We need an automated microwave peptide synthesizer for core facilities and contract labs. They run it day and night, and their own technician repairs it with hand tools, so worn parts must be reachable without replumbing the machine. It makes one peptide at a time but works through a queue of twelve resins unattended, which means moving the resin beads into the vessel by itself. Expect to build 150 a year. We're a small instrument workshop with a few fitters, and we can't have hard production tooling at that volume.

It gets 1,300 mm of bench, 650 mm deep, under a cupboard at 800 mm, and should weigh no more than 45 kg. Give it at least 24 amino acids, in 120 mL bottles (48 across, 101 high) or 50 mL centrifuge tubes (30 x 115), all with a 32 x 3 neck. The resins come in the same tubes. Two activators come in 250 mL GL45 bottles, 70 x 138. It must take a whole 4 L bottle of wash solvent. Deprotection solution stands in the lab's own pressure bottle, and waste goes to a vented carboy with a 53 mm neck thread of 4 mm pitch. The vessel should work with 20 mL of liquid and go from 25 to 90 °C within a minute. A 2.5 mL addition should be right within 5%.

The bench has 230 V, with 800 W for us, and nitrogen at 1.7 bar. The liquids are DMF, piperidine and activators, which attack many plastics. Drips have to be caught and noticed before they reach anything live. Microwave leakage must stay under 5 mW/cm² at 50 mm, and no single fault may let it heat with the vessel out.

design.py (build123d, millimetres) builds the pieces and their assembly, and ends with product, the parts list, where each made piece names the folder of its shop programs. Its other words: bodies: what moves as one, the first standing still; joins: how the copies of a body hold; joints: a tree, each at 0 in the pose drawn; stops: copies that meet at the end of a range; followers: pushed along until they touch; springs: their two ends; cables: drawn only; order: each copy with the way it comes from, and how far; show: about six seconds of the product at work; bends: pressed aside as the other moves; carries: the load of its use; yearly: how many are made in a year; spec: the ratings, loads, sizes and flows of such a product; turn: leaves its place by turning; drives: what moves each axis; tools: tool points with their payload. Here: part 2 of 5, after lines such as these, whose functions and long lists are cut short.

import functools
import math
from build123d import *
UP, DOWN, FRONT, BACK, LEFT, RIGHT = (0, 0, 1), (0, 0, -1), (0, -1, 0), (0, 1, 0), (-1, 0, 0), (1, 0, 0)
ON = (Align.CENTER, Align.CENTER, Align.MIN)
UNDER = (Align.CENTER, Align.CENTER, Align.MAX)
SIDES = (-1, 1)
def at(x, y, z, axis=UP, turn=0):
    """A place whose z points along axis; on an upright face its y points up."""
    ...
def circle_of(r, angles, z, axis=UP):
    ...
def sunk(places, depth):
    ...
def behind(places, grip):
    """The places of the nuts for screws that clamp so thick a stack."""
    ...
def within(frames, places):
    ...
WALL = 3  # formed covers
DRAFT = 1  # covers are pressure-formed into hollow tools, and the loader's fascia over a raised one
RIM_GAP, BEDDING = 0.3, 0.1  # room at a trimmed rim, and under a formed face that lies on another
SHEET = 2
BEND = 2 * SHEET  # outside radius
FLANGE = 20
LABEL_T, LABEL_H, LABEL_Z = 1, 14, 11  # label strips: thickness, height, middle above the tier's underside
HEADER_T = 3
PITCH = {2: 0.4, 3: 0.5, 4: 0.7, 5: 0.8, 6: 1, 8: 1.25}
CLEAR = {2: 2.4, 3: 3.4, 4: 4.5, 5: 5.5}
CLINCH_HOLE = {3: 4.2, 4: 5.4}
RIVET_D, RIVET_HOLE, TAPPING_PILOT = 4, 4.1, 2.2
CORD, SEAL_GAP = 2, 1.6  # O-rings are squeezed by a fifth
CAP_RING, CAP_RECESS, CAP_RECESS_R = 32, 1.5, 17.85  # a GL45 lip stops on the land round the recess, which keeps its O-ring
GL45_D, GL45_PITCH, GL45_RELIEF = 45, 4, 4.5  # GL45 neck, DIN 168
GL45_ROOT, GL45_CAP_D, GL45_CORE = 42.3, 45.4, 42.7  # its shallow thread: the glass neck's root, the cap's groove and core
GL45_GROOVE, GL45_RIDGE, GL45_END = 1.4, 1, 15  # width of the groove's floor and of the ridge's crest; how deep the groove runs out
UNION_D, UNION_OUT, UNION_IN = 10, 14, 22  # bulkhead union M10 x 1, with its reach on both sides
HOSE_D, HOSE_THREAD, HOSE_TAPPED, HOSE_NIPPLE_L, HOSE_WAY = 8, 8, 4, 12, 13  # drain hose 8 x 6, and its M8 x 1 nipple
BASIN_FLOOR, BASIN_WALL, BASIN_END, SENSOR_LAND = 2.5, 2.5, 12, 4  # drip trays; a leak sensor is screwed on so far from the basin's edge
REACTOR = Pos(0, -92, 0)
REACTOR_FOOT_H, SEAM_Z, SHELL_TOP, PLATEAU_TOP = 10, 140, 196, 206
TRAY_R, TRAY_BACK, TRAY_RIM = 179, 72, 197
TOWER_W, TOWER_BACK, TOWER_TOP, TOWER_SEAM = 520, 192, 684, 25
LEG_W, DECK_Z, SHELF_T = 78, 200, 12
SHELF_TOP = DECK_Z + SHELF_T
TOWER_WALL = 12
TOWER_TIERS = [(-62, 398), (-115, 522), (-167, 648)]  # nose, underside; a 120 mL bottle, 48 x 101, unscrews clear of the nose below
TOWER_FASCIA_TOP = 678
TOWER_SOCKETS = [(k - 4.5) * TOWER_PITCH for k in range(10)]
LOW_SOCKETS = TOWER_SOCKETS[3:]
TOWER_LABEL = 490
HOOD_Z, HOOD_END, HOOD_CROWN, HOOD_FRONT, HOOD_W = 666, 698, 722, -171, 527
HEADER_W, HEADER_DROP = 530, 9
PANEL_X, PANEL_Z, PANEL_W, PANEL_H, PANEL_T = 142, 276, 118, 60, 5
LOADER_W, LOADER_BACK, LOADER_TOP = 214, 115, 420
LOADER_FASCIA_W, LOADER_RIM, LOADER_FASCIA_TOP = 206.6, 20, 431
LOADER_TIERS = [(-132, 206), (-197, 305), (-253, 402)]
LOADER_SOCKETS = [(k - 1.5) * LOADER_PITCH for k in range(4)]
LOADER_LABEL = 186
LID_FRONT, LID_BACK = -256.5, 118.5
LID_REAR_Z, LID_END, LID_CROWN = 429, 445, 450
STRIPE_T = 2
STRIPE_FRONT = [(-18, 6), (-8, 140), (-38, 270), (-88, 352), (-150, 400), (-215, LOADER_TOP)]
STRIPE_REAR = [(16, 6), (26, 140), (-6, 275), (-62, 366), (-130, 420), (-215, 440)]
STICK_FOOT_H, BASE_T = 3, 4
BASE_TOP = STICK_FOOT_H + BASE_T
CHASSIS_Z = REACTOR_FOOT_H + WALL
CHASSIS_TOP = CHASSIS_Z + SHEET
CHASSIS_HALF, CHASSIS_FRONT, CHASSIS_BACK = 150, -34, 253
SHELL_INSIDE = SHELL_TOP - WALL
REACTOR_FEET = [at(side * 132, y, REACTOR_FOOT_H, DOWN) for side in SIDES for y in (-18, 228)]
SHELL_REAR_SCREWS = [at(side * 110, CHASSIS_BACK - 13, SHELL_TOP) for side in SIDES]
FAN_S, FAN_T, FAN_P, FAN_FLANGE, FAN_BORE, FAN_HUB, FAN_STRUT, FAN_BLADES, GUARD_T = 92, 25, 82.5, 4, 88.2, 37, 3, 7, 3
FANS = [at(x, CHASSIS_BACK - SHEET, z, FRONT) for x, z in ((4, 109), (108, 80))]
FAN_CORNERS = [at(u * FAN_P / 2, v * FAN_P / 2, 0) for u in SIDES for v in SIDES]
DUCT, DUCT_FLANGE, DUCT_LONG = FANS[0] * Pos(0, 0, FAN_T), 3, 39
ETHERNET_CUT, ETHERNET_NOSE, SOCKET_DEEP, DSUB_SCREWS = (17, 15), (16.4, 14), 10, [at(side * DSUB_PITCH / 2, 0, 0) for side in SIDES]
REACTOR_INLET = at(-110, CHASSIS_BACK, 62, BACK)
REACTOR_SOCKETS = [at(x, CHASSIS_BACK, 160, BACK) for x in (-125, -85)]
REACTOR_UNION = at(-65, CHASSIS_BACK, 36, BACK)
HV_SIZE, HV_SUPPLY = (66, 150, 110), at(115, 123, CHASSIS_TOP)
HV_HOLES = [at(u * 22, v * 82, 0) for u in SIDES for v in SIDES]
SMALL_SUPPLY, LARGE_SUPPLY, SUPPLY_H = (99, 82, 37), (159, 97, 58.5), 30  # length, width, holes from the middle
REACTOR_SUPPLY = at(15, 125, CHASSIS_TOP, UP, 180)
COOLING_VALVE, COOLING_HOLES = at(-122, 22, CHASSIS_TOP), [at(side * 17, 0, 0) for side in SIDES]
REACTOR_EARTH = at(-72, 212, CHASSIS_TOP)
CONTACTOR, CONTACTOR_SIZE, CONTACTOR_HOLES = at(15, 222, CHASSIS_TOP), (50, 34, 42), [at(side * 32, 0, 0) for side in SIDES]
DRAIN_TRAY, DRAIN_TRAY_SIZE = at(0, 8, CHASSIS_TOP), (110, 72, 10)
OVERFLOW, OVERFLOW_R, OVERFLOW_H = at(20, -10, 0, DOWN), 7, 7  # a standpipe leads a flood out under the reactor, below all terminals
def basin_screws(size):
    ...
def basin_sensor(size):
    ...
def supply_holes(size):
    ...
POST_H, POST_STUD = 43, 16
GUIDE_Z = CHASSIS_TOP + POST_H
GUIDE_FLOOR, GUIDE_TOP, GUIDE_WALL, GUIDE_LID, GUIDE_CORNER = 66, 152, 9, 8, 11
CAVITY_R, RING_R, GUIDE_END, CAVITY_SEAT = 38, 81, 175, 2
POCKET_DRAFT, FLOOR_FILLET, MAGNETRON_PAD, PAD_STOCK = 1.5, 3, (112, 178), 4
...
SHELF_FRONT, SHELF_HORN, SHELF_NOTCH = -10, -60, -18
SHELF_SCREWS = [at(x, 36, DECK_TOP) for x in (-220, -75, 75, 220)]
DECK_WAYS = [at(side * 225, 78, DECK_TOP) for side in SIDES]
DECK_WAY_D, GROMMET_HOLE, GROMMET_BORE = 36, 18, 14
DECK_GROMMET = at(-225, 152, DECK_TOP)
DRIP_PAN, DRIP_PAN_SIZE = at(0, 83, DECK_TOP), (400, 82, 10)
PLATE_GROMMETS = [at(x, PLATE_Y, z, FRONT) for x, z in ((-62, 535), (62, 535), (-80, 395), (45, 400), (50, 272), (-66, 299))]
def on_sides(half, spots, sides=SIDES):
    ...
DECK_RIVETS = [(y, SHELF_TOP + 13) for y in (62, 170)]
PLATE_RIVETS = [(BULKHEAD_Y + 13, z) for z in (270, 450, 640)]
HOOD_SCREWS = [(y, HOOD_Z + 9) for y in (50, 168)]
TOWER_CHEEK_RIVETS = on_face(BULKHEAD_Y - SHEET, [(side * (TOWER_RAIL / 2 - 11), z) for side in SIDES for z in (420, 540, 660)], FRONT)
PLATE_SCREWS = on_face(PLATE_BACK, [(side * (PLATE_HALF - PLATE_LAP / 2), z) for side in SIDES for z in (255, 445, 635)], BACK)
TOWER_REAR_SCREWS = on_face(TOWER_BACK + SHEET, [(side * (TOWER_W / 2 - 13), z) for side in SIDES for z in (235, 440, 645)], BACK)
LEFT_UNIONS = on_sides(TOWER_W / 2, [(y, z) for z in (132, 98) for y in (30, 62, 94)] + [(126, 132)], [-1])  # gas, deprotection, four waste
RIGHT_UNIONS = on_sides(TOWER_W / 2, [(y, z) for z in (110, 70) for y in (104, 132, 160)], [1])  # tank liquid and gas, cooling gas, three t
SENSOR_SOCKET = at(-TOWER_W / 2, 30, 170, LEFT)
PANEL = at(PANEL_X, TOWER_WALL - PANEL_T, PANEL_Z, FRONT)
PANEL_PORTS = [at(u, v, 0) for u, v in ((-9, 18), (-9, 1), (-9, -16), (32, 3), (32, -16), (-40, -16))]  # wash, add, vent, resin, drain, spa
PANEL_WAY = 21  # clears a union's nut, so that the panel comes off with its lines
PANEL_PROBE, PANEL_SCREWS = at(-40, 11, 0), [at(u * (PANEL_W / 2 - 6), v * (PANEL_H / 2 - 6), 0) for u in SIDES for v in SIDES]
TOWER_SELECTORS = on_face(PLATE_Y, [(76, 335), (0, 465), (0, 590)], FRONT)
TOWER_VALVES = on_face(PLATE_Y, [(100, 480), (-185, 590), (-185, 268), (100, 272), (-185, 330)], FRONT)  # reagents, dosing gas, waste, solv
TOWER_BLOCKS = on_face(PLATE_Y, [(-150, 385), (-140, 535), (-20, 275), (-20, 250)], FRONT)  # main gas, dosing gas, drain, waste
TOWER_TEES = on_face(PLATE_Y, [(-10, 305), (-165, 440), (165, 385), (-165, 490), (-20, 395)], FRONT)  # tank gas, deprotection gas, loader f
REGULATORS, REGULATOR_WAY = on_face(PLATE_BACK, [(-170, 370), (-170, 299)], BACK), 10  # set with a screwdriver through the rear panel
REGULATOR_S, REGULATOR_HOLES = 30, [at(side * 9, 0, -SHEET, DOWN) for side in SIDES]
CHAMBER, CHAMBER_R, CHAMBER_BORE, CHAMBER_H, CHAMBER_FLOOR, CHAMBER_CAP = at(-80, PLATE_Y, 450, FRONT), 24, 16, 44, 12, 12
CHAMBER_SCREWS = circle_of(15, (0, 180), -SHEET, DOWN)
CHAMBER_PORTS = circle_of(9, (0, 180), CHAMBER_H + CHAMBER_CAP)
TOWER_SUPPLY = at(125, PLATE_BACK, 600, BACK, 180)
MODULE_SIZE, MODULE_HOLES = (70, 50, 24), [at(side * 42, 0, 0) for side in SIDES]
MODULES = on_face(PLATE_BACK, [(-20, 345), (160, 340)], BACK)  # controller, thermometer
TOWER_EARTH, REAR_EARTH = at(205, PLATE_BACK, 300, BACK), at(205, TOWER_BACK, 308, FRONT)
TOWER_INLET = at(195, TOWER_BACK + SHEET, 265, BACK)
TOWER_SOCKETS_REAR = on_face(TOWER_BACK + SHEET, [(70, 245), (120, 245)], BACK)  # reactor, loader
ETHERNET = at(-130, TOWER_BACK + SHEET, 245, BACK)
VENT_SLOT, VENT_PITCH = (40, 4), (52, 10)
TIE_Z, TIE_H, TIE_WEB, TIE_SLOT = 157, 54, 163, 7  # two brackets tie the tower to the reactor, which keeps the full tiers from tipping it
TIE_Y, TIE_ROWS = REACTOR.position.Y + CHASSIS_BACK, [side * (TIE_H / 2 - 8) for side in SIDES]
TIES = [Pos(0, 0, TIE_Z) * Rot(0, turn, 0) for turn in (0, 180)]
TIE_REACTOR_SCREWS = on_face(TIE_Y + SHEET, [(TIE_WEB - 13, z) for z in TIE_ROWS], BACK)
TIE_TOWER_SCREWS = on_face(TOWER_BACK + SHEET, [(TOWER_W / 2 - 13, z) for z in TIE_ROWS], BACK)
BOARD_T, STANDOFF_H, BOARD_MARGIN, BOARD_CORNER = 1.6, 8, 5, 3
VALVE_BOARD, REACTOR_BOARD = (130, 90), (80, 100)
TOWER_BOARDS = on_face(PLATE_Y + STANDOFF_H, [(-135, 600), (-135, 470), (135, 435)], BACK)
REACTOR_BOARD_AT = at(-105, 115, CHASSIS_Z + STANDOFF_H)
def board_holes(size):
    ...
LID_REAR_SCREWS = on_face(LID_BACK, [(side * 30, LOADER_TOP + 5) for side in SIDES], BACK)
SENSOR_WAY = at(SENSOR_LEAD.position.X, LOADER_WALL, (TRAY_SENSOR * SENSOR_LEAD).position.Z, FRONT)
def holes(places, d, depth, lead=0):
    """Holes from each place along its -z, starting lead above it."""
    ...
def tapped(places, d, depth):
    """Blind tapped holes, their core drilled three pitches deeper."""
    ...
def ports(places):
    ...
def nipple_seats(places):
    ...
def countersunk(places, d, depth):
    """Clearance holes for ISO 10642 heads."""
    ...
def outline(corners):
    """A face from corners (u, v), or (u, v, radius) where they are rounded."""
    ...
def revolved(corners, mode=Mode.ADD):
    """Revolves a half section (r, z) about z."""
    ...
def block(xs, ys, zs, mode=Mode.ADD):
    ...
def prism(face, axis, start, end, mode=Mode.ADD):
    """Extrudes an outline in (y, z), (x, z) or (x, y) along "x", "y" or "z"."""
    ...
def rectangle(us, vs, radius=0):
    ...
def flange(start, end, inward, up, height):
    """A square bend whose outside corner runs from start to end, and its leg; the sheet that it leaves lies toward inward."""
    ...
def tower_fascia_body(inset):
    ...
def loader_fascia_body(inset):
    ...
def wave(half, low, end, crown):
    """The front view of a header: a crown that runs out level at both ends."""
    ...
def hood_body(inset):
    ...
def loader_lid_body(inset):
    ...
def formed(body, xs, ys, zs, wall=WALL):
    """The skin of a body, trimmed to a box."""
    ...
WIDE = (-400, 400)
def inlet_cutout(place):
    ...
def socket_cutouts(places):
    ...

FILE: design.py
def make_chassis():
    lip = 140
    right = [(CHASSIS_HALF, CHASSIS_Z + BEND), (CHASSIS_HALF, 24), (158, 30, 3), (172, SEAM_Z, 10), (170, 156, 10), (164, 170, 10), (162, SHELL_INSIDE - BEND, 4)]
    with BuildPart() as chassis:
        prism(outline([(-CHASSIS_HALF, CHASSIS_FRONT, 12), (CHASSIS_HALF, CHASSIS_FRONT, 12), (CHASSIS_HALF, CHASSIS_BACK - BEND), (-CHASSIS_HALF, CHASSIS_BACK - BEND)]), "z", CHASSIS_Z, CHASSIS_TOP)
        flange((-CHASSIS_HALF, CHASSIS_BACK, CHASSIS_Z), (CHASSIS_HALF, CHASSIS_BACK, CHASSIS_Z), FRONT, UP, BEND)
        prism(outline(right + [(-c[0], *c[1:]) for c in right[::-1]]), "y", CHASSIS_BACK - SHEET, CHASSIS_BACK)
        flange((-lip, CHASSIS_BACK, SHELL_INSIDE), (lip, CHASSIS_BACK, SHELL_INSIDE), DOWN, FRONT, FLANGE + 2)
        holes(sunk(REACTOR_FEET + SHELL_REAR_SCREWS, WALL), CLINCH_HOLE[4], SHEET)
        holes(sunk(GUIDE_LEGS, -POST_H - SHEET), CLEAR[4], SHEET)
        holes(within([REACTOR_SUPPLY], supply_holes(SMALL_SUPPLY)), CLEAR[3], SHEET)
        holes(within([HV_SUPPLY], HV_HOLES) + within([COOLING_VALVE], COOLING_HOLES) + within([CONTACTOR], CONTACTOR_HOLES) + [REACTOR_EARTH], 4, SHEET)
        holes(within([DRAIN_TRAY], basin_screws(DRAIN_TRAY_SIZE)), CLEAR[3], SHEET)
        holes(sunk([DRAIN_TRAY * OVERFLOW], -SHEET), HOSE_WAY, SHEET)
        holes(sunk(within([REACTOR_BOARD_AT], board_holes(REACTOR_BOARD)), STANDOFF_H - SHEET), CLINCH_HOLE[3], SHEET)
        holes(FANS, FAN_BORE, SHEET)
        holes(within(FANS, FAN_CORNERS), CLEAR[4], SHEET)
        holes([REACTOR_UNION], UNION_D + 0.3, SHEET)
        holes(sunk(within([REACTOR.inverse() * tie for tie in TIES], TIE_REACTOR_SCREWS), SHEET), CLINCH_HOLE[4], SHEET)
        inlet_cutout(REACTOR_INLET)
        socket_cutouts(REACTOR_SOCKETS)
    return chassis.part


def make_air_duct():
    with BuildPart() as duct:
        with BuildSketch():
            RectangleRounded(FAN_S, FAN_S, 4)
        extrude(amount=DUCT_FLANGE)
        for grow, mode in ((2, Mode.ADD), (0, Mode.SUBTRACT)):
            with BuildSketch(Plane.XY.offset(DUCT_FLANGE if grow else 0)):
                RectangleRounded(FAN_BORE - 2 + 2 * grow, FAN_BORE - 2 + 2 * grow, 38 + grow)
            with BuildSketch(Plane.XY.offset(DUCT_LONG)):
                RectangleRounded(56 + 2 * grow, 60 + 2 * grow, 5 + grow)
            loft(mode=mode)
        holes(sunk(FAN_CORNERS, -DUCT_FLANGE), CLEAR[4], DUCT_FLANGE)
    return duct.part


def basin_plan(size, inside):
    x, y = size[0] / 2 - BASIN_END * inside, size[1] / 2 - BASIN_WALL * inside
    return rectangle((-x, x), (-y, y), 6.5)


def basin(size):
    """A drip tray, screwed on from below; one of its thick ends carries the leak sensor."""
    prism(basin_plan(size, False), "z", 0, size[2])
    prism(basin_plan(size, True), "z", BASIN_FLOOR, size[2], Mode.SUBTRACT)
    holes(sunk(basin_screws(size), SHEET) + [basin_sensor(size)], TAPPING_PILOT, size[2])


def make_drain_tray():
    with BuildPart() as tray:
        basin(DRAIN_TRAY_SIZE)
        with Locations(OVERFLOW):
            Cylinder(OVERFLOW_R, OVERFLOW_H, align=UNDER)
        holes([OVERFLOW], HOSE_THREAD, OVERFLOW_H)
    return tray.part


@functools.cache
def guide_plan():
    """The ring with its straight arm."""
    outer = RING_R + GUIDE_WALL
    with BuildSketch() as plan:
        Circle(outer)
        add(rectangle((-outer, LAUNCH_X), (0, GUIDE_END + GUIDE_WALL)))
        fillet(plan.vertices().group_by(Axis.Y)[-1], 4)
        fillet(plan.vertices().sort_by_distance((LAUNCH_X, outer, 0))[0], 12)
    return plan.sketch.face()


@functools.cache
def guide_room():
    """The channel: down the arm and once round the cavity, to the back of the launch wall, which reflects the wave."""
    with BuildSketch() as room:
        Circle(RING_R)
        add(rectangle((-RING_R, -CAVITY_R), (0, GUIDE_END)))
        add(outline([(-CAVITY_R, 19, 2), (LAUNCH_X, 32, 2), (LAUNCH_X, GUIDE_END + 9), (-CAVITY_R, GUIDE_END + 9)]), mode=Mode.SUBTRACT)
        fillet(room.vertices().group_by(Axis.Y)[-1], GUIDE_CORNER)
        fillet(room.vertices().sort_by_distance((LAUNCH_X, RING_R, 0))[0], GUIDE_CORNER)
    return room.sketch.face()


def drafted(plan, top, low, angle):
    """A plan that narrows downward."""
    with BuildPart() as body:
        prism(plan, "z", top, low)
        draft(body.faces().sort_by(Axis.Z)[1:-1], Plane((0, 0, top), z_dir=DOWN), angle)
    return body.part


def guide_channel(stock=0):
    """What the core leaves hollow."""
    with BuildPart() as room:
        add(drafted(guide_room(), GUIDE_TOP + stock, GUIDE_FLOOR, POCKET_DRAFT))
        fillet(room.edges().group_by(Axis.Z)[0], FLOOR_FILLET)
    return room.part


def guide_outside(stock=0):
    """The outside as it leaves the sand, drafted from the joint; stock lies on the joint and the underside."""
    top, low, (near, far) = GUIDE_TOP + stock, GUIDE_Z - stock, MAGNETRON_PAD
    pad = outline([(LAUNCH_X - 5, near - 5), (LAUNCH_X + PAD_STOCK, near + PAD_STOCK), (LAUNCH_X + PAD_STOCK, far - PAD_STOCK), (LAUNCH_X - 5, far + 5)])
    with BuildPart() as casting:
        add(drafted(guide_plan(), top, low, DRAFT))
        add(drafted(pad, top, low, DRAFT))
    return casting.part


def make_waveguide():
    with BuildPart() as guide:
        add(guide_outside())
        add(guide_channel(), mode=Mode.SUBTRACT)
        block((LAUNCH_X, LAUNCH_X + PAD_STOCK), MAGNETRON_PAD, (GUIDE_Z, GUIDE_TOP), Mode.SUBTRACT)  # the magnetron's pad
        holes([at(0, 0, GUIDE_FLOOR)], 2 * CAVITY_R + 0.3, CAVITY_SEAT, FLOOR_FILLET)
        holes([MAGNETRON], ANTENNA_HOLE, 14)
        holes(within([MAGNETRON], MAGNETRON_HOLES), 4, 16)
        tapped(sunk(LID_SCREWS + SHELL_POSTS, GUIDE_LID), 4, 10)
        tapped(GUIDE_LEGS, 4, POST_STUD + 2)
        holes([IR_SENSOR], 12, 8)
        holes([NOZZLE], 5, 8)
        holes(behind([NOZZLE], FLOOR_THREAD), CHIMNEY_WAY, 0, CAVITY_SEAT)
        holes(DRAIN_HOLES, 3, 8)
        holes([WALL_KEY], DRIVE_PIN_SEAT, 8)
    return guide.part


def make_guide_lid():
    with BuildPart() as lid:
        prism(guide_plan(), "z", GUIDE_TOP, LID_TOP)
        holes([at(0, 0, LID_TOP)], 2 * BUSH_R, GUIDE_LID)
        holes([at(0, 0, LID_TOP)], 2 * BUSH_FLANGE_R + 0.4, BUSH_FLANGE_T + 0.1)
        holes([at(0, 0, GUIDE_TOP, DOWN)], 2 * CAVITY_R + 0.3, CAVITY_SEAT)
        holes(LID_SCREWS + SHELL_POSTS, CLEAR[4], GUIDE_LID)
        holes(sunk(RING_SCREWS, RING_TOP - LID_TOP), 4, GUIDE_LID)
    return lid.part


CAVITY_ZS = (GUIDE_FLOOR - CAVITY_SEAT + GASKET_FITTED, GUIDE_TOP + CAVITY_SEAT - GASKET_FITTED)
GASKETS = [at(0, 0, GUIDE_FLOOR - CAVITY_SEAT, UP, WALL_KEY_ANGLE), at(0, 0, GUIDE_TOP + CAVITY_SEAT, DOWN, -WALL_KEY_ANGLE)]


def make_cavity_gasket():
    """Silicone filled with nickel-plated graphite."""
    with BuildPart() as gasket:
        with BuildSketch():
            Circle(CAVITY_R)
            Circle(PLUG_R + 0.7, mode=Mode.SUBTRACT)
            with Locations((CAVITY_R, 0)):
                Rectangle(2 * SHEET + 0.4, WALL_KEY_NOTCH[0], mode=Mode.SUBTRACT)
        extrude(amount=GASKET_T)
    return gasket.part


def make_cavity_wall():
    low, high = CAVITY_ZS
    with BuildPart() as wall:
        revolved([(CAVITY_R - SHEET, low), (CAVITY_R, low), (CAVITY_R, high), (CAVITY_R - SHEET, high)])
        with BuildSketch(*[Plane(Rot(0, 0, angle) * at(CAVITY_R, 0, (low + high) / 2, RIGHT)) for angle in SLOT_ANGLES]):
            SlotOverall(SLOT_SIZE[1], SLOT_SIZE[0], rotation=90)
        extrude(amount=-2 * SHEET, mode=Mode.SUBTRACT)
        with Locations(Rot(0, 0, WALL_KEY_ANGLE) * at(CAVITY_R, 0, low, RIGHT)):
            Box(WALL_KEY_NOTCH[0], 2 * WALL_KEY_NOTCH[1], 4 * SHEET, mode=Mode.SUBTRACT)
    return wall.part


def make_cavity_liner():
    (low, high), outer, inner = CAVITY_ZS, CAVITY_R - SHEET - 0.3, PLUG_R + 0.5
    with BuildPart() as liner:
        revolved([(inner, low), (outer - 0.5, low), (outer, low + 0.5), (outer, high - 0.5), (outer - 0.5, high), (inner, high)])
    return liner.part


CUP_Z = GUIDE_FLOOR - CAVITY_SEAT + CUP_FLOOR


def make_spill_cup():
    low, high, outer = GUIDE_FLOOR - CAVITY_SEAT, PLUG_Z - 2, PLUG_R - 0.4
    with BuildPart() as cup:
        revolved([(0, low), (outer - 3, low), (outer, low + 3), (outer, high), (outer - 2, high), (outer - 2, CUP_Z, 0.8), (0, CUP_Z)])
        holes(sunk(CHIMNEYS, -CUP_Z), CHIMNEY_FIT, CUP_FLOOR)
        holes([CUP_OVERFLOW], 3, 4)  # a spill runs off to the drains before it reaches the chimneys' tops
    return cup.part


def make_cup_chimney():
    """Lets the cooling gas, or the infrared sensor's view, through the spill cup's floor."""
    (low, high), bore, foot = CHIMNEY_Z, CHIMNEY_BORE / 2, CHIMNEY_FIT / 2 + 0.045
    with BuildPart() as chimney:
        revolved([(bore, low), (foot - 0.5, low), (foot, low + 0.5), (foot, CUP_Z), (CHIMNEY_D / 2, CUP_Z), (CHIMNEY_D / 2, high), (bore, high)])
    return chimney.part


def make_bushing():
    low, seat, outer = GUIDE_TOP + CAVITY_SEAT, LID_TOP - BUSH_FLANGE_T - 0.1, BUSH_R - 0.1
    high = seat + BUSH_FLANGE_T
    with BuildPart() as bush:
        revolved([(PLUG_R, low), (outer - 0.4, low), (outer, low + 0.4), (outer, seat), (BUSH_FLANGE_R, seat), (BUSH_FLANGE_R, high), (PLUG_R + 0.4, high), (PLUG_R, high - 0.4)])
    return bush.part


RING_RECESS, RING_RECESS_R = LID_TOP + CONTACT_COIL + 0.2, CONTACT_R + CONTACT_COIL / 2


def ring_plan(inset):
    """The lower ring with its spout; inset by the rim, its basin."""
    with BuildSketch() as plan:
        Circle(LOWER_RING_R - inset)
        with Locations(Rot(0, 0, SPOUT_ANGLE) * Pos(SPOUT_R / 2, 0)):
            SlotCenterToCenter(SPOUT_R, SPOUT_W + 2 * (RING_RIM - inset))
        fillet(plan.vertices().filter_by(lambda corner: abs(math.hypot(corner.X, corner.Y) - LOWER_RING_R + inset) < 0.01 and corner.Y < -1), 6.5)
    return plan.sketch.face()


def make_lower_ring():
    with BuildPart() as ring:
        prism(ring_plan(0), "z", LID_TOP, RING_RIM_Z)
        prism(ring_plan(RING_RIM), "z", GUTTER_Z, RING_RIM_Z, Mode.SUBTRACT)
        with Locations((0, 0, GUTTER_Z)):
            Cylinder(LOWER_RING_R - RING_RIM - GUTTER_W, TRACK_Z - GUTTER_Z, align=ON)
        holes([at(0, 0, TRACK_Z)], 2 * SEAT_R, TRACK_Z - LID_TOP)
        holes([at(0, 0, RING_RECESS)], 2 * RING_RECESS_R, RING_RECESS - LID_TOP)
        holes(sunk(RING_SCREWS, RING_TOP - TRACK_Z), CLEAR[4], TRACK_Z - LID_TOP)
        holes(within(INTERLOCKS, SWITCH_HOLES), 2, TRACK_Z - LID_TOP)
        holes([SPOUT], HOSE_THREAD, GUTTER_Z - LID_TOP)
    return ring.part


TRACK_ROOF, LUG_PLAY = TRACK_Z + LUG_T + 0.15, 0.4


def lug_track(turn):
    """Where a lug swings under the ring, from its stop to its notch."""
    far = 70
    return Rot(0, 0, turn) * outline([(0, -LUG_W / 2), (far, -LUG_W / 2)] + [tuple((Rot(0, 0, UNLOCK) * Pos(x, LUG_W / 2 + LUG_PLAY)).position)[:2] for x in (far, 0)])


def lug_notch(turn):
    return Rot(0, 0, turn + UNLOCK) * rectangle((0, LUG_R + 0.6), (-LUG_W / 2 - LUG_PLAY, LUG_W / 2 + LUG_PLAY), 2.5)


def root_reliefs():
    """The corners of stops and notches clear the round roots of the lugs."""
    bore = FLANGE_R + 0.3
    side = math.degrees(math.asin(LUG_W / 2 / bore))
    return circle_of(bore, [turn + angle for turn in (0, 180) for angle in (-side, UNLOCK - side, UNLOCK + side)], TRACK_Z, DOWN)


def make_upper_ring():
    with BuildPart() as ring:
        revolved([(FLANGE_R + 0.3, TRACK_Z), (UPPER_RING_R, TRACK_Z), (UPPER_RING_R, RING_TOP), (FLANGE_R + 0.3, RING_TOP)])
        for turn in (0, 180):
            prism(lug_track(turn), "z", TRACK_Z, TRACK_ROOF, Mode.SUBTRACT)
            prism(lug_notch(turn), "z", TRACK_Z, RING_TOP, Mode.SUBTRACT)
        holes(root_reliefs(), 4, RING_TOP - TRACK_Z)
        countersunk(RING_SCREWS, 4, RING_TOP - TRACK_Z)
        holes(sunk(DETENT_SEATS, TRACK_Z + LUG_T - RING_TOP), DETENT_D, RING_TOP - TRACK_ROOF)
    return ring.part


# ======== Attenuator, head and vessel
def attenuator_section():
    plug = [(SPIGOT_R + 0.5, PLUG_Z), (PLUG_R - 0.1 - PLUG_LEAD, PLUG_Z), (PLUG_R - 0.1, PLUG_Z + PLUG_LEAD), (PLUG_R - 0.1, TRACK_Z), (FLANGE_R, TRACK_Z), (FLANGE_R, TRACK_Z + LUG_T)]
    neck = [(NECK_R, TRACK_Z + LUG_T), (NECK_R, NECK_TOP - 1), (HEAD_R, NECK_TOP), (HEAD_R, HEAD_TOP)]
    return plug + neck + [(STEM_R, HEAD_TOP), (STEM_R, STEM_Z + 0.5), (STEM_R + 0.5, STEM_Z), (SPIGOT_R, STEM_Z), (SPIGOT_R, PLUG_Z + 0.5)]


@functools.cache
def lug_plan():
    with BuildSketch() as plan:
        Rectangle(2 * LUG_R + 2, LUG_W)
        Circle(LUG_R, mode=Mode.INTERSECT)
        fillet(plan.vertices().filter_by(lambda corner: abs(corner.Y) > 1), 3)
        Circle(FLANGE_R)
        fillet(plan.vertices().filter_by(lambda corner: abs(abs(corner.Y) - LUG_W / 2) < 0.01 and math.hypot(corner.X, corner.Y) < FLANGE_R + 0.1), 3.1)
    return plan.sketch.face()


def make_attenuator():
    with BuildPart() as attenuator:
        revolved(attenuator_section())
        prism(lug_plan(), "z", TRACK_Z, TRACK_Z + LUG_T)
        holes([at(0, 0, TRACK_Z + LUG_T)], 2 * STEM_R, LUG_T)
        holes(DETENT_SEATS, DETENT_HOLE, LUG_T)
        holes([at(*DRAIN_AT, NECK_TOP)], 4, NECK_TOP - PLUG_Z, 1.5)
        prism(rectangle((DRAIN_AT[0] - 3, DRAIN_AT[0] + 3), (NECK_TOP, HEAD_TOP + 5), 2.99), "y", -NECK_R - 1, DRAIN_AT[1] + 2.5, Mode.SUBTRACT)
        block((-HEAD_R, HEAD_R), (-HEAD_R - 1, CLIP_FLAT), (HEAD_TOP - CLIP_H, HEAD_TOP), Mode.SUBTRACT)
        tapped(sunk(SLEEVE_SCREWS, SLEEVE_FOOT), 3, 8)
        holes(sunk(CLIP_SCREWS, CLIP_T), 3, CLIP_TAPPED)
        holes([HEAD_SET_SCREW], SET_SCREW_D, SET_SCREW_L, 3)
    return attenuator.part


def female_thread(major, pitch, mouth, floor, relief):
    """The half section of a tapped bore from its mouth to its floor, with a relief before the floor."""
    way = math.copysign(1, floor - mouth)
    return [(major / 2, mouth), (major / 2, floor - way * relief), (major / 2 + 0.2, floor - way * relief), (major / 2 + 0.2, floor)]


def male_thread(major, pitch, shoulder, tip):
    """The half section of a threaded spigot from its shoulder to its tip, with a relief at the shoulder."""
    way, root = math.copysign(1, tip - shoulder), major / 2 - 0.7 * pitch
    return [(root, shoulder), (root, shoulder + way * 1.5 * pitch), (major / 2, shoulder + way * 1.5 * pitch), (major / 2, tip - way * 0.7 * pitch), (root, tip)]


def cap_bore(mouth, land):
    """The half section of a GL45 socket without its groove, from its ceiling to its mouth."""
    relief, core, lead = GL45_CAP_D / 2 + 0.2, GL45_CORE / 2, (GL45_CAP_D - GL45_CORE) / 2
    return [(0, land + CAP_RECESS), (CAP_RECESS_R, land + CAP_RECESS), (CAP_RECESS_R, land), (relief, land), (relief, land - GL45_RELIEF), (core, land - GL45_RELIEF), (core, mouth + lead), (core + lead, mouth)]


def gl45_turn(d, width):
    """One turn of a ridge with 60 degree flanks, of a width at the diameter d; it starts on +x."""
    depth = d / 2 - GL45_ROOT / 2 + 0.1
    with BuildPart() as turn:
        with BuildSketch(Plane.XZ):
            with Locations((d / 2 - depth / 2, 0)):
                Trapezoid(width + 2 * depth * math.tan(math.radians(30)), depth, 60, rotation=-90)
        sweep(path=Edge.make_helix(GL45_PITCH, GL45_PITCH, d / 2), is_frenet=True)
    return turn.part


def head_section():
    recess, stem = VESSEL_BORE / 2 + CORD - 0.15, STEM_R - 0.1  # the recess keeps the O-ring while the vessel is off
    bore = female_thread(VESSEL_THREAD, VESSEL_PITCH, PLUG_Z, SEAL_STEP, 4) + [(recess, SEAL_STEP), (recess, CEILING), (0, CEILING)]
    return bore[::-1] + [(SPIGOT_R - 0.1, PLUG_Z), (SPIGOT_R - 0.1, STEM_Z - 0.5), (SPIGOT_R - 0.6, STEM_Z), (stem, STEM_Z), (stem, HEAD_TOP - 0.5), (stem - 0.5, HEAD_TOP), (0, HEAD_TOP)]


def make_vessel_head():
    with BuildPart() as head:
        revolved(head_section())
        ports(HEAD_PORTS)
        holes(HEAD_PORTS, PASSAGE_D, HEAD_TOP - CEILING)
        tapped([at(0, 0, CEILING, DOWN)], 5, 7)
        holes([HEAD_SET_SCREW], SET_SCREW_D + 0.2, SET_SCREW_L + 0.5)
    return head.part


def sleeve_section():
    foot, bore, inside = HEAD_TOP + SLEEVE_FOOT, STEM_R + 0.25, HEAD_R - 3.5
    return [(bore, HEAD_TOP), (HEAD_R, HEAD_TOP), (HEAD_R, GUIDE_SLEEVE_TOP - 1), (HEAD_R - 1, GUIDE_SLEEVE_TOP), (inside, GUIDE_SLEEVE_TOP), (inside, foot), (bore, foot)]


SLEEVE_OPEN = -14  # the tube guide is open in front of this plane


def sleeve_notch():
    (near, far), reach, half = SLEEVE_NOTCH, HEAD_R + 14, SLEEVE_TOOTH / 2
    right = [(reach, near), (reach, reach), (half, reach), (half, far)]
    return Rot(0, 0, -UNLOCK) * outline(right + [(-u, v) for u, v in right[::-1]])


def make_tube_guide():
    with BuildPart() as guide:
        revolved(sleeve_section())
        block((-HEAD_R, HEAD_R), (-HEAD_R - 1, SLEEVE_OPEN), (HEAD_TOP, GUIDE_SLEEVE_TOP), Mode.SUBTRACT)
        prism(sleeve_notch(), "z", GUIDE_SLEEVE_TOP - SLEEVE_NOTCH_DEPTH, GUIDE_SLEEVE_TOP, Mode.SUBTRACT)
        holes(SLEEVE_SCREWS, CLEAR[3], SLEEVE_FOOT)
    return guide.part


def make_probe_clip():
    middle, eye = CLIP_FLAT - CLIP_T / 2, CLIP_X[1] - 5
    with BuildPart() as clip:
        prism(rectangle(CLIP_X, (CLIP_FLAT - CLIP_T, CLIP_FLAT), 1.5), "z", HEAD_TOP - CLIP_H, HEAD_TOP)
        holes([at(eye, middle, HEAD_TOP)], 3.5, CLIP_H)  # parks the probe while the vessel is off
        holes(CLIP_SCREWS, CLEAR[3], CLIP_T)
    return clip.part


def make_spray_head():
    with BuildPart() as head:
        revolved([(0, -9), (3, -9), (4, -8), (4, 0), *male_thread(5, PITCH[5], 0, 6), (1, 6), (1, -7), (0, -7)])
        holes([at(4, 0, -5, RIGHT), at(0, 4, -5, BACK)], 1, 8, 1)
    return head.part


def grip_flutes(radius, top):
    return circle_of(radius + GRIP_FLUTE_D / 2 - GRIP_FLUTE_DEPTH, range(0, 360, 360 // GRIP_FLUTES), top)


def make_vessel_body():
    bore, high = VESSEL_BORE / 2, SEAL_STEP - 0.1
    with BuildPart() as body:
        revolved([(bore, BODY_END + 2.5), (bore - FRIT_LIP, BODY_END + 0.5), (bore - FRIT_LIP, BODY_END), *male_thread(VESSEL_THREAD, VESSEL_PITCH, BASE_RIM, BODY_END)[::-1],
                  (VESSEL_R, BASE_RIM), (VESSEL_R, PLUG_Z), *male_thread(VESSEL_THREAD, VESSEL_PITCH, PLUG_Z, high), (bore, high)])
        holes(grip_flutes(VESSEL_R, PLUG_Z), GRIP_FLUTE_D, PLUG_Z - BASE_RIM)
    return body.part


FUNNEL_R, FUNNEL_POINT = 12, 140


def make_vessel_base():
    land, gland, seat = BODY_END - 0.3, BODY_END - GLAND_DEPTH, VESSEL_BORE / 2 + 0.1
    funnel = [(FUNNEL_R, FRIT_Z), (0, FRIT_Z - FUNNEL_R / math.tan(math.radians(FUNNEL_POINT / 2)))]
    bore = female_thread(VESSEL_THREAD, VESSEL_PITCH, BASE_RIM, land, 4) + [(GLAND_R, land), (GLAND_R, gland), (seat, gland), (seat, FRIT_Z)] + funnel
    with BuildPart() as base:
        revolved([(0, BASE_Z), (BASE_BOSS_R, BASE_Z), (BASE_BOSS_R, BASE_FLOOR - 2.5), (FUNNEL_R, BASE_FLOOR), (BASE_R - 1, BASE_FLOOR), (BASE_R, BASE_FLOOR + 1), (BASE_R, BASE_RIM)] + bore)
        holes(grip_flutes(BASE_R, BASE_RIM), GRIP_FLUTE_D, BASE_FLUTE_L)
        ports([at(0, 0, BASE_Z, DOWN)])
        holes([at(0, 0, BASE_Z, DOWN)], CROSS_D, FRIT_Z - BASE_Z)
    return base.part


# ======== Rotary selector
def make_selector_housing():
    with BuildPart() as housing:
        revolved([(GEARBOX_PILOT / 2 + 0.5, 0), (SELECTOR_R - 0.5, 0), (SELECTOR_R, 0.5), (SELECTOR_R, HOUSING_H), (SELECTOR_BORE + 0.5, HOUSING_H), (SELECTOR_BORE, HOUSING_H - 0.5), (SELECTOR_BORE, SELECTOR_FLOOR),
                  (THRUST_OD / 2 + 0.2, SELECTOR_FLOOR), (THRUST_OD / 2 + 0.2, THRUST_Z), (THRUST_BORE / 2 + 0.5, THRUST_Z), (THRUST_BORE / 2 + 0.5, 3), (GEARBOX_PILOT / 2 + 0.02, 3), (GEARBOX_PILOT / 2 + 0.02, 0.5)])
        holes(MOTOR_SCREWS, CLEAR[3], 5)
        holes(MOTOR_SCREWS, 6, 0, SELECTOR_FLOOR - 5)
        tapped(sunk(STATOR_SCREWS, STATOR_T), 4, 15)  # the screws catch before the spring does
        tapped(sunk(SELECTOR_SCREWS, SHEET), 4, 10)
        holes([SELECTOR_EYE], 10, 0, 2)  # spot face
        holes([SELECTOR_EYE], 6, 10)
        holes([WEEP_HOLE], WEEP_D, SELECTOR_R - SELECTOR_BORE + 1)
    return housing.part


def notch_plan():
    """Cuts in the carrier's rim, one for each port; the wide one is home."""
    return [(Rot(0, 0, angle) * Pos(CARRIER_R, 0), 6 if angle == 0 else 4) for angle in range(0, 360, 360 // SELECTOR_PORTS)]

def make_rotor_carrier():
    stem = THRUST_BORE / 2 - 0.02
    with BuildPart() as carrier:
        revolved([(MOTOR_SHAFT / 2 + 0.5, 4), (stem - 0.5, 4), (stem, 4.5), (stem, CARRIER_Z), (CARRIER_R, CARRIER_Z), (CARRIER_R, SEAL_Z), (MOTOR_SHAFT / 2 + 0.025, SEAL_Z), (MOTOR_SHAFT / 2 + 0.025, 4.5)])
        block((0, MOTOR_SHAFT / 2 + 1.5), (-KEY_W / 2 - 0.02, KEY_W / 2 + 0.02), (4, SEAL_Z), Mode.SUBTRACT)
        for place, d in notch_plan():
            holes([Pos(0, 0, SEAL_Z) * place], d, CARRIER_T)
        holes(sunk(DRIVE_PINS, -5), DRIVE_PIN_SEAT, CARRIER_T)
    return carrier.part


@functools.cache
def seal_relief():
    """The sunk part of the seal's face: only a ring over the ports and a spoke round the groove bear."""
    with BuildSketch() as relief:
        Circle(SEAL_LAND[0])
        with Locations((PORT_CIRCLE / 2, 0)):
            SlotCenterToCenter(PORT_CIRCLE, 8, mode=Mode.SUBTRACT)
        fillet(relief.vertices().filter_by(lambda corner: corner.X > 10), 2.5)
    return relief.sketch.face()


def make_rotor_seal():
    top = SEAL_Z + SEAL_T
    with BuildPart() as seal:
        revolved([(0, SEAL_Z), (SEAL_LAND[1], SEAL_Z), (SEAL_LAND[1], top), (0, top)])
        prism(seal_relief(), "z", top - 0.5, top, Mode.SUBTRACT)
        with BuildSketch(Plane.XY.offset(top)):
            with Locations((PORT_CIRCLE / 2, 0)):
                SlotCenterToCenter(PORT_CIRCLE, SEAL_GROOVE)
        extrude(amount=-SEAL_GROOVE, mode=Mode.SUBTRACT)
        holes(behind(DRIVE_PINS, -5), 3.1, 3.3)
    return seal.part


def make_selector_stator():
    face, spigot = HOUSING_H - STATOR_SPIGOT, SELECTOR_BORE - 0.04
    with BuildPart() as stator:
        revolved([(0, face), (spigot - 0.5, face), (spigot, face + 0.5), (spigot, HOUSING_H), (SELECTOR_R, HOUSING_H), (SELECTOR_R, STATOR_TOP - 0.5), (SELECTOR_R - 0.5, STATOR_TOP), (0, STATOR_TOP)])
        ports(STATOR_PORTS)
        holes(STATOR_PORTS, SELECTOR_WAY, STATOR_TOP - face)
        holes(STATOR_SCREWS, CLEAR[4], STATOR_T)
    return stator.part


def make_selector_spring():
    with BuildPart() as spring:
        Cylinder(SPRING_OD / 2, SPRING_FITTED, align=ON)
        Cylinder(SPRING_OD / 2 - SPRING_WIRE, SPRING_FITTED, align=ON, mode=Mode.SUBTRACT)
    return spring.part


# ======== Socket manifolds and their rails
def bar_span(bar, past):
    return bar["xs"][0] - past, bar["xs"][-1] + past


def gallery_slot(bar, width, past):
    start, end = bar_span(bar, past)
    with BuildSketch() as slot:
        with Locations(((start + end) / 2, GALLERY_Y)):
            SlotCenterToCenter(end - start, width)
    return slot.sketch.face()


def socket_bar(bar):
    """Tubes screw into the sockets from below; gas comes down from the gallery, and liquid rises by the dip tube to the port behind."""
    with BuildPart() as manifold:
        block(bar_span(bar, BAR_END), (0, BAR_DEPTH), (0, BAR_H))
        holes(bar_sockets(bar), SOCKET_D, SOCKET_THREAD)
        holes(bar_sockets(bar), SOCKET_D - SOCKET_PITCH, SOCKET_DEPTH)
        with Locations(*bar_sockets(bar)):
            Cone(SOCKET_D / 2, SOCKET_D / 2 + SOCKET_LEAD, SOCKET_LEAD, align=UNDER, mode=Mode.SUBTRACT)
        nipple_seats(sunk(bar_sockets(bar), SOCKET_DEPTH))
        prism(gallery_slot(bar, COVER_W, 2), "z", BAR_H - REBATE, BAR_H, Mode.SUBTRACT)
        prism(gallery_slot(bar, GALLERY_W, 0), "z", BAR_H - GALLERY_DEPTH, BAR_H, Mode.SUBTRACT)
        holes([at(x, GALLERY_Y, BAR_H) for x in bar["xs"]], 1.5, BAR_H - SOCKET_DEPTH)
        ports(bar_ports(bar))
        holes(bar_ports(bar)[:-1], BAR_WAY, BAR_DEPTH - SOCKET_Y)
        holes(bar_ports(bar)[-1:], GAS_WAY, BAR_DEPTH - GALLERY_Y)
        block(bar_span(bar, BAR_END), (0, LAMP_DEPTH), (LAMP_Z - LAMP_W / 2, LAMP_Z + LAMP_W / 2), Mode.SUBTRACT)
        block(bar_span(bar, BAR_END), (0, BAR_LIP), (0, LAMP_Z), Mode.SUBTRACT)  # clears the round of the fascia's nose
        holes([at(bar["gas"], BAR_DEPTH, LAMP_Z, BACK)], LEAD_HOLE, BAR_DEPTH)
        holes(sunk(lamp_screws(bar), LAMP_T), TAPPING_PILOT, 11)
        tapped(sunk(bar_screws(bar), SHEET), 4, 10)
        if bar["front"]:
            tapped(bar_front_screws(bar), 3, FRONT_TAPPED)
    return manifold.part


def make_amino_manifold():
    return socket_bar(TOWER_BAR)


def make_short_manifold():
    return socket_bar(LOW_BAR)


def make_resin_manifold():
    return socket_bar(LOADER_BAR)


def gallery_cover(bar):
    """Welded into its rebate, it closes the gas gallery."""
    with BuildPart() as cover:
        prism(gallery_slot(bar, COVER_W - 0.3, 1.8), "z", BAR_H - REBATE, BAR_H - REBATE + COVER_T)
    return cover.part


def make_amino_gallery_cover():
    return gallery_cover(TOWER_BAR)


def make_short_gallery_cover():
    return gallery_cover(LOW_BAR)


def make_resin_gallery_cover():
    return gallery_cover(LOADER_BAR)


def make_socket_seal():
    with BuildPart() as seal:
        with BuildSketch():
            Circle((SOCKET_D - SOCKET_PITCH) / 2 + SOCKET_SEAL_GRIP)
            Circle(SOCKET_SEAL_BORE / 2, mode=Mode.SUBTRACT)
        extrude(amount=SOCKET_SEAL_T)
    return seal.part


def tier_rail(length, bar, stiffened):
    half, top = length / 2 - BEND, BAR_H + SHEET
    with BuildPart() as rail:
        prism(outline([(-half, RAIL_FRONT, 2), (half, RAIL_FRONT, 2), (half, RAIL_BACK), (-half, RAIL_BACK)]), "z", BAR_H, top)
        for side in SIDES:
            flange((side * length / 2, BAR_DEPTH + 2, top), (side * length / 2, RAIL_BACK, top), (-side, 0, 0), DOWN, RAIL_TAB)
        if stiffened:
            flange((BEND - half, RAIL_BACK + BEND, BAR_H), (half - BEND, RAIL_BACK + BEND, BAR_H), FRONT, UP, 12)
        else:
            prism(rectangle((9 - half, half - 9), (BAR_DEPTH + 2, RAIL_BACK + 10), 4), "z", BAR_H, top, Mode.SUBTRACT)  # way for the lines
        holes(sunk(rail_rivets(length), SHEET), RIVET_HOLE, SHEET)
        holes(bar_screws(bar), CLEAR[4], SHEET)
    return rail.part


def make_amino_rail():
    return tier_rail(TOWER_RAIL, TOWER_BAR, True)


def make_bottle_rail():
    with BuildPart() as rail:
        add(tier_rail(TOWER_RAIL, LOW_BAR, True))
        with BuildSketch(*[Plane(TOWER_BARS[0].inverse() * holder * Pos(0, 0, BAR_H)) for holder in HOLDERS]):
            Circle(HOLDER_SPIGOT / 2 + 0.25)
            Rectangle(2 * HOLDER_SPIGOT, HOLDER_FLATS + 0.4, mode=Mode.INTERSECT)
        extrude(amount=SHEET, mode=Mode.SUBTRACT)
    return rail.part


def make_resin_rail():
    return tier_rail(LOADER_RAIL, LOADER_BAR, False)


def make_bottle_holder():
    with BuildPart() as holder:
        revolved(cap_bore(0, HOLDER_LAND) + [(HOLDER_R - 0.5, 0), (HOLDER_R, 0.5), (HOLDER_R, BAR_H), *male_thread(HOLDER_SPIGOT, 1.5, BAR_H, HOLDER_TOP), (0, HOLDER_TOP)])
        for k in range(1, 6):
            add(Pos(0, 0, GL45_END - k * GL45_PITCH) * gl45_turn(GL45_CAP_D, GL45_GROOVE), mode=Mode.SUBTRACT)
        for side in SIDES:  # flats keep it from turning with the bottle
            block((-HOLDER_R, HOLDER_R), (side * HOLDER_FLATS / 2, side * HOLDER_R), (BAR_H, HOLDER_TOP), Mode.SUBTRACT)
        ports(HOLDER_PORTS)
        holes(HOLDER_PORTS, CROSS_D, HOLDER_TOP - HOLDER_CEILING)
        nipple_seats([HOLDER_NIPPLE])
    return holder.part


def cheek(side, bars, length, plate_y, rivets, top):
    """A stepped plate that carries one end of the three rails."""
    outer, steps = side * (length / 2 + SHEET), [(bar.position.Y + BAR_DEPTH + 1, bar.position.Z + 8) for bar in bars]
    (y0, z0), (y1, z1), (y2, z2), crest = *steps, bars[-1].position.Z + BAR_H + 1
    with BuildPart() as plate:
        prism(outline([(plate_y - BEND, z0), (plate_y - BEND, crest), (y2, crest, 3), (y2, z2, 3), (y1, z2, 10), (y1, z1, 3), (y0, z1, 10), (y0, z0, 3)]), "x", outer, side * length / 2)
        flange((outer, plate_y, z0), (outer, plate_y, min(top, crest)), FRONT, (-side, 0, 0), FLANGE)
        holes(within(bars, rail_rivets(length, [side])), RIVET_HOLE, SHEET)
        holes([place for place in rivets if place.position.X * side > 0], RIVET_HOLE, SHEET)
    return plate.part


# ======== Tower
def fascia_holes(tiers, rows, flush=True):
    for (nose, under), (frame, bar) in zip(tiers, rows):
        holes(sunk(within([frame], bar_sockets(bar)), -WALL - 3), SOCKET_HOLE, WALL + 4)
        holes([at(x, nose, under + LABEL_Z, FRONT) for x in bar["xs"]], LAMP_HOLE, WALL + 1)
    screws = sunk(within([rows[-1][0]], bar_front_screws(rows[-1][1])), -WALL)
    if flush:
        countersunk(screws, 3, WALL + 1)
    else:
        holes(screws, CLEAR[3], WALL + 1)


def make_tower_fascia():
    with BuildPart() as fascia:
        formed(tower_fascia_body, WIDE, (-400, TOWER_SEAM - RIM_GAP), (SHELF_TOP + RIM_GAP, TOWER_FASCIA_TOP))
        fascia_holes(TOWER_TIERS, TOWER_ROWS)
        holes(behind(HOLDERS, WALL + 4), BOTTLE_HOLE, WALL + 6)
        holes(sunk(within([PANEL], PANEL_PORTS + [PANEL_PROBE]), PANEL_T), PANEL_WAY, WALL + 1)
        holes(sunk(within([PANEL], PANEL_SCREWS), PANEL_T), CLEAR[3], WALL + 1)
    return fascia.part


def hood_screws():
    return on_sides(HOOD_W / 2 - 0.2, HOOD_SCREWS)


def make_hood():
    with BuildPart() as hood:
        formed(hood_body, WIDE, WIDE, (HOOD_Z, 800))
        countersunk(hood_screws(), 4, WALL + 1)
    return hood.part


def header(half, height, crown):
    with BuildPart() as plate:
        prism(wave(half, 0, height, crown), "z", 0, HEADER_T)
    return plate.part


def make_tower_header():
    return header(HEADER_W / 2, HOOD_END - HEADER_DROP - HOOD_Z, HOOD_CROWN - HEADER_DROP - HOOD_Z)


def label_strip(length, xs):
    with BuildPart() as strip:
        with BuildSketch():
            RectangleRounded(length, LABEL_H - 0.4, 1)
            with Locations(*[(x, 0) for x in xs]):
                Circle(LAMP_HOLE / 2, mode=Mode.SUBTRACT)  # windows of the position lamps
        extrude(amount=LABEL_T)
    return strip.part


def make_amino_strip():
    return label_strip(TOWER_LABEL, TOWER_SOCKETS)


def make_bottle_strip():
    return label_strip(TOWER_LABEL, LOW_SOCKETS)


def make_port_panel():
    with BuildPart() as panel:
        with BuildSketch():
            RectangleRounded(PANEL_W, PANEL_H, 8)
        extrude(amount=-PANEL_T)
        holes(PANEL_PORTS + [PANEL_PROBE], UNION_D + 0.3, PANEL_T)
        countersunk(PANEL_SCREWS, 3, PANEL_T)
    return panel.part


@functools.cache
def shelf_plan():
    half, gap = TOWER_W / 2, TRAY_R + 2
    right = [(gap, SHELF_NOTCH, 24), (gap, SHELF_HORN - 14, 2), (gap + 16, SHELF_FRONT - 4, 52), (half, SHELF_FRONT, 5), (half, TOWER_SEAM), (half - 8, TOWER_SEAM, 5), (half - 8, SHELF_BACK, 3)]
    return outline(right + [(-c[0], *c[1:]) for c in right[::-1]])


def make_shelf():
    with BuildPart() as shelf:
        prism(shelf_plan(), "z", DECK_Z, SHELF_TOP)
        holes(sunk(SHELF_SCREWS, SHEET), 4, SHELF_T)
    return shelf.part


def tower_side(side):
    outer, inward, low, leg = side * TOWER_W / 2, (-side, 0, 0), STICK_FOOT_H + BEND, side * (TOWER_W / 2 - LEG_W)
    with BuildPart() as panel:
        prism(outline([(BEND, low), (TOWER_BACK - BEND, low), (TOWER_BACK - BEND, TOWER_TOP), (TOWER_SEAM, TOWER_TOP, 2), (TOWER_SEAM, DECK_Z), (BEND, DECK_Z)]), "x", outer, side * TOWER_INNER)
        flange((outer, 2 * BEND, STICK_FOOT_H), (outer, TOWER_BACK - 2 * BEND, STICK_FOOT_H), UP, inward, FLANGE + 4)
        flange((outer, TOWER_BACK, low), (outer, TOWER_BACK, TOWER_TOP), FRONT, inward, FLANGE + 2)
        flange((outer, 0, low), (outer, 0, DECK_Z), BACK, inward, LEG_W - BEND)
        flange((leg, 0, low), (leg, 0, DECK_Z), (side, 0, 0), BACK, FLANGE)
        holes(on_sides(TOWER_W / 2, DECK_RIVETS + PLATE_RIVETS, [side]), RIVET_HOLE, SHEET)
        holes(on_sides(TOWER_W / 2, HOOD_SCREWS, [side]), CLINCH_HOLE[4], SHEET)
        holes(sunk([place for place in TOWER_REAR_SCREWS + within(TIES, TIE_TOWER_SCREWS) if place.position.X * side > 0], SHEET), CLINCH_HOLE[4], SHEET)
        holes(RIGHT_UNIONS if side > 0 else LEFT_UNIONS + [SENSOR_SOCKET], UNION_D + 0.3, SHEET)
    return panel.part


def make_left_side():
    return tower_side(-1)


def make_right_side():
    return tower_side(1)


def make_deck():
    half, front, back = TOWER_INNER - BEND, TOWER_WALL + WALL, TOWER_BACK - 6
    left, right, top = PANEL_X - PANEL_W / 2 - 2, PANEL_X + PANEL_W / 2 + 2, PANEL_Z + PANEL_H / 2 + 4
    with BuildPart() as deck:
        prism(rectangle((-half, half), (front + BEND, back)), "z", SHELF_TOP, DECK_TOP)
        for side in SIDES:
            flange((side * TOWER_INNER, SHELF_BACK + 4, SHELF_TOP), (side * TOWER_INNER, back - 4, SHELF_TOP), (-side, 0, 0), UP, FLANGE)
        flange((left, front, SHELF_TOP), (right, front, SHELF_TOP), BACK, UP, top - SHELF_TOP)  # backs the port panel
        holes(on_sides(TOWER_INNER, DECK_RIVETS), RIVET_HOLE, SHEET)
        holes(SHELF_SCREWS, CLEAR[4], SHEET)
        holes(DECK_WAYS, DECK_WAY_D, SHEET)
        holes([DECK_GROMMET], GROMMET_HOLE, SHEET)
        holes(within([DRIP_PAN], basin_screws(DRIP_PAN_SIZE)), CLEAR[3], SHEET)
        holes(sunk(within([PANEL], PANEL_PORTS + [PANEL_PROBE]), PANEL_T + WALL), PANEL_WAY, SHEET)
        holes(sunk(within([PANEL], PANEL_SCREWS), PANEL_T + WALL), CLINCH_HOLE[3], SHEET)
    return deck.part


def make_drip_pan():
    with BuildPart() as pan:
        basin(DRIP_PAN_SIZE)
    return pan.part


def valve_plate(half, y, zs, flange_zs):
    """The wall between the wet side in front and the dry side behind."""
    prism(rectangle((BEND - half, half - BEND), zs), "y", y, y + SHEET)
    for side in SIDES:
        flange((side * half, y, flange_zs[0]), (side * half, y, flange_zs[1]), (-side, 0, 0), BACK, FLANGE)


def plate_nuts(valves, blocks, tees):
    """Where the screws of manifolds, junctions and tees meet the plate."""
    return sunk(within(valves, VALVE_HOLES), VALVE_BLOCK[2]) + sunk(within(blocks, BLOCK_HOLES), BLOCK_SIZE[2]) + sunk(within(tees, TEE_HOLES), TEE_SIZE[2])


def plate_seats(selectors, nuts, boards, grommets):
    with Locations(*selectors):
        Box(MOTOR_S + 2, MOTOR_S + 2, 2 * SHEET + 1, mode=Mode.SUBTRACT)
    holes(within(selectors, SELECTOR_SCREWS), CLEAR[4], SHEET)
    holes(nuts + sunk(within(boards, board_holes(VALVE_BOARD)), STANDOFF_H - SHEET), CLINCH_HOLE[3], SHEET)
    holes(grommets, GROMMET_HOLE, SHEET)


def make_tower_bulkhead():
    with BuildPart() as bulkhead:
        valve_plate(TOWER_INNER, BULKHEAD_Y, (PLATE_Z[0] - 1, TOWER_TOP - 4), (DECK_TOP + FLANGE + 4, HOOD_Z - 4))
        prism(rectangle((PLATE_LAP - PLATE_HALF, PLATE_HALF - PLATE_LAP), (PLATE_Z[0] + PLATE_LAP - 2, PLATE_Z[1] - PLATE_LAP + 2), 8), "y", BULKHEAD_Y, PLATE_Y, Mode.SUBTRACT)
        holes(on_sides(TOWER_INNER, PLATE_RIVETS) + sunk(TOWER_CHEEK_RIVETS, SHEET), RIVET_HOLE, SHEET)
        holes(sunk(PLATE_SCREWS, SHEET), CLINCH_HOLE[4], SHEET)
    return bulkhead.part


def make_tower_valve_plate():
    with BuildPart() as plate:
        prism(rectangle((-PLATE_HALF, PLATE_HALF), PLATE_Z, 3), "y", PLATE_Y, PLATE_BACK)
        plate_seats(TOWER_SELECTORS, plate_nuts(TOWER_VALVES, TOWER_BLOCKS, TOWER_TEES), TOWER_BOARDS, PLATE_GROMMETS)
        holes(within(REGULATORS, REGULATOR_HOLES) + within([TOWER_SUPPLY], supply_holes(LARGE_SUPPLY)), CLEAR[3], SHEET)
        holes(within([CHAMBER], CHAMBER_SCREWS) + PLATE_SCREWS, CLEAR[4], SHEET)
        holes(within(MODULES, MODULE_HOLES) + [TOWER_EARTH], 4, SHEET)
    return plate.part


def make_left_cheek():
    return cheek(-1, TOWER_BARS, TOWER_RAIL, BULKHEAD_Y, TOWER_CHEEK_RIVETS, TOWER_TOP)


def make_right_cheek():
    return cheek(1, TOWER_BARS, TOWER_RAIL, BULKHEAD_Y, TOWER_CHEEK_RIVETS, TOWER_TOP)


def vents(y, heights, columns):
    with BuildSketch(*[Plane(at(0, y, z, BACK)) for z in heights]) as slots:
        with GridLocations(*VENT_PITCH, columns, 4):
            SlotOverall(*VENT_SLOT)
    extrude(slots.sketch, SHEET, dir=FRONT, mode=Mode.SUBTRACT)


def make_tower_rear_panel():
    with BuildPart() as panel:
        prism(rectangle((2 - TOWER_W / 2, TOWER_W / 2 - 2), (SHELF_TOP, TOWER_TOP), 3), "y", TOWER_BACK, TOWER_BACK + SHEET)
        vents(TOWER_BACK + SHEET, (345, 620), 8)
        holes(TOWER_REAR_SCREWS, CLEAR[4], SHEET)
        holes([REAR_EARTH], 4, SHEET)
        inlet_cutout(TOWER_INLET)
        socket_cutouts(TOWER_SOCKETS_REAR)
        with Locations(ETHERNET):
            Box(*ETHERNET_CUT, 2 * SHEET + 1, mode=Mode.SUBTRACT)
        holes(within([ETHERNET], DSUB_SCREWS), CLEAR[3], SHEET)
        holes(sunk(REGULATORS, PLATE_Y - TOWER_BACK), REGULATOR_WAY, SHEET)
    return panel.part


def make_tie_bracket():
    low, high, back = -TIE_H / 2, TIE_H / 2, TOWER_BACK + SHEET
    with BuildPart() as bracket:
        prism(rectangle((TIE_Y + BEND, back - BEND), (low, high)), "x", TIE_WEB - SHEET, TIE_WEB)
        flange((TIE_WEB, TIE_Y, low), (TIE_WEB, TIE_Y, high), BACK, LEFT, FLANGE + 1)
        flange((TIE_WEB - SHEET, back, low), (TIE_WEB - SHEET, back, high), FRONT, RIGHT, BEND)
        root, end = TIE_WEB - SHEET + BEND, TOWER_W / 2 - 2
        prism(outline([(root, low), (end, low, 4), (end, high, 4), (root, high)]), "y", TOWER_BACK, back)
        for places, turn in ((TIE_REACTOR_SCREWS, 0), (TIE_TOWER_SCREWS, 90)):
            with BuildSketch(*[Plane(place) for place in places]):
                SlotOverall(TIE_SLOT, CLEAR[4], rotation=turn)
            extrude(amount=-SHEET, mode=Mode.SUBTRACT)
    return bracket.part


def make_dosing_chamber():
    bore = female_thread(VESSEL_THREAD, VESSEL_PITCH, CHAMBER_H, CHAMBER_H - 14, 4) + [(CHAMBER_BORE, CHAMBER_H - 14), (CHAMBER_BORE, CHAMBER_FLOOR), (0, CHAMBER_FLOOR)]
    with BuildPart() as chamber:
        revolved([(0, 0), (CHAMBER_R - 0.5, 0), (CHAMBER_R, 0.5), (CHAMBER_R, CHAMBER_H), (VESSEL_THREAD / 2 + 2.3, CHAMBER_H), (VESSEL_THREAD / 2 + 2.3, CHAMBER_H - SEAL_GAP), (VESSEL_THREAD / 2, CHAMBER_H - SEAL_GAP)] + bore[1:])
        tapped(sunk(CHAMBER_SCREWS, SHEET), 4, 7.5)
    return chamber.part


def make_chamber_cap():
    top = CHAMBER_H + CHAMBER_CAP
    with BuildPart() as cap:
        revolved([(0, CHAMBER_H - 11), *male_thread(VESSEL_THREAD, VESSEL_PITCH, CHAMBER_H - SEAL_GAP, CHAMBER_H - 11)[::-1], (VESSEL_THREAD / 2 - 1.4, CHAMBER_H), (CHAMBER_R, CHAMBER_H), (CHAMBER_R, top - 1), (CHAMBER_R - 1, top), (0, top)])
        ports(CHAMBER_PORTS)
        holes(CHAMBER_PORTS, CROSS_D, CHAMBER_CAP + 11)
    return cap.part


# ======== Loader
LOADER_ROWS = [(frame, LOADER_BAR) for frame in LOADER_BARS]
LOADER_FASCIA_SCREWS = sunk(within(LOADER_BARS[-1:], bar_front_screws(LOADER_BAR)), -WALL)
LID_HOOKS, LID_HOOK_D, LID_TILT = sunk(LOADER_FASCIA_SCREWS, -WALL - 0.5), 6, 2  # the lid's front hangs on the heads of the fascia's screws, behind the header


def make_loader_fascia():
    with BuildPart() as fascia:
        formed(loader_fascia_body, WIDE, (-400, LOADER_RIM), (BASE_TOP + RIM_GAP, LOADER_FASCIA_TOP))
        fascia_holes(LOADER_TIERS, LOADER_ROWS, False)
        holes([SENSOR_WAY], 5, WALL + 1)
    return fascia.part


def make_loader_lid():
    with BuildPart() as lid:
        formed(loader_lid_body, WIDE, WIDE, (LOADER_TOP + RIM_GAP, 800))
        holes(LID_HOOKS, LID_HOOK_D, WALL + 1)
        countersunk(LID_REAR_SCREWS, 3, WALL + 1)
    return lid.part


def make_loader_header():
    return header(LOADER_W / 2 + STRIPE_T, LID_END - 4 - LOADER_TOP, LID_CROWN - 4 - LOADER_TOP)


def make_resin_strip():
    return label_strip(LOADER_LABEL, LOADER_SOCKETS)


def make_side_trim():
    with BuildPart() as trim:
        with BuildSketch():
            with BuildLine():
                Spline(*STRIPE_FRONT)
                Spline(*STRIPE_REAR)
                Line(STRIPE_FRONT[0], STRIPE_REAR[0])
                Polyline(STRIPE_FRONT[-1], (LID_FRONT + 1, LOADER_TOP), (LID_FRONT + 1, LID_END - 4), STRIPE_REAR[-1])
            make_face()
        extrude(amount=STRIPE_T)
    return trim.part
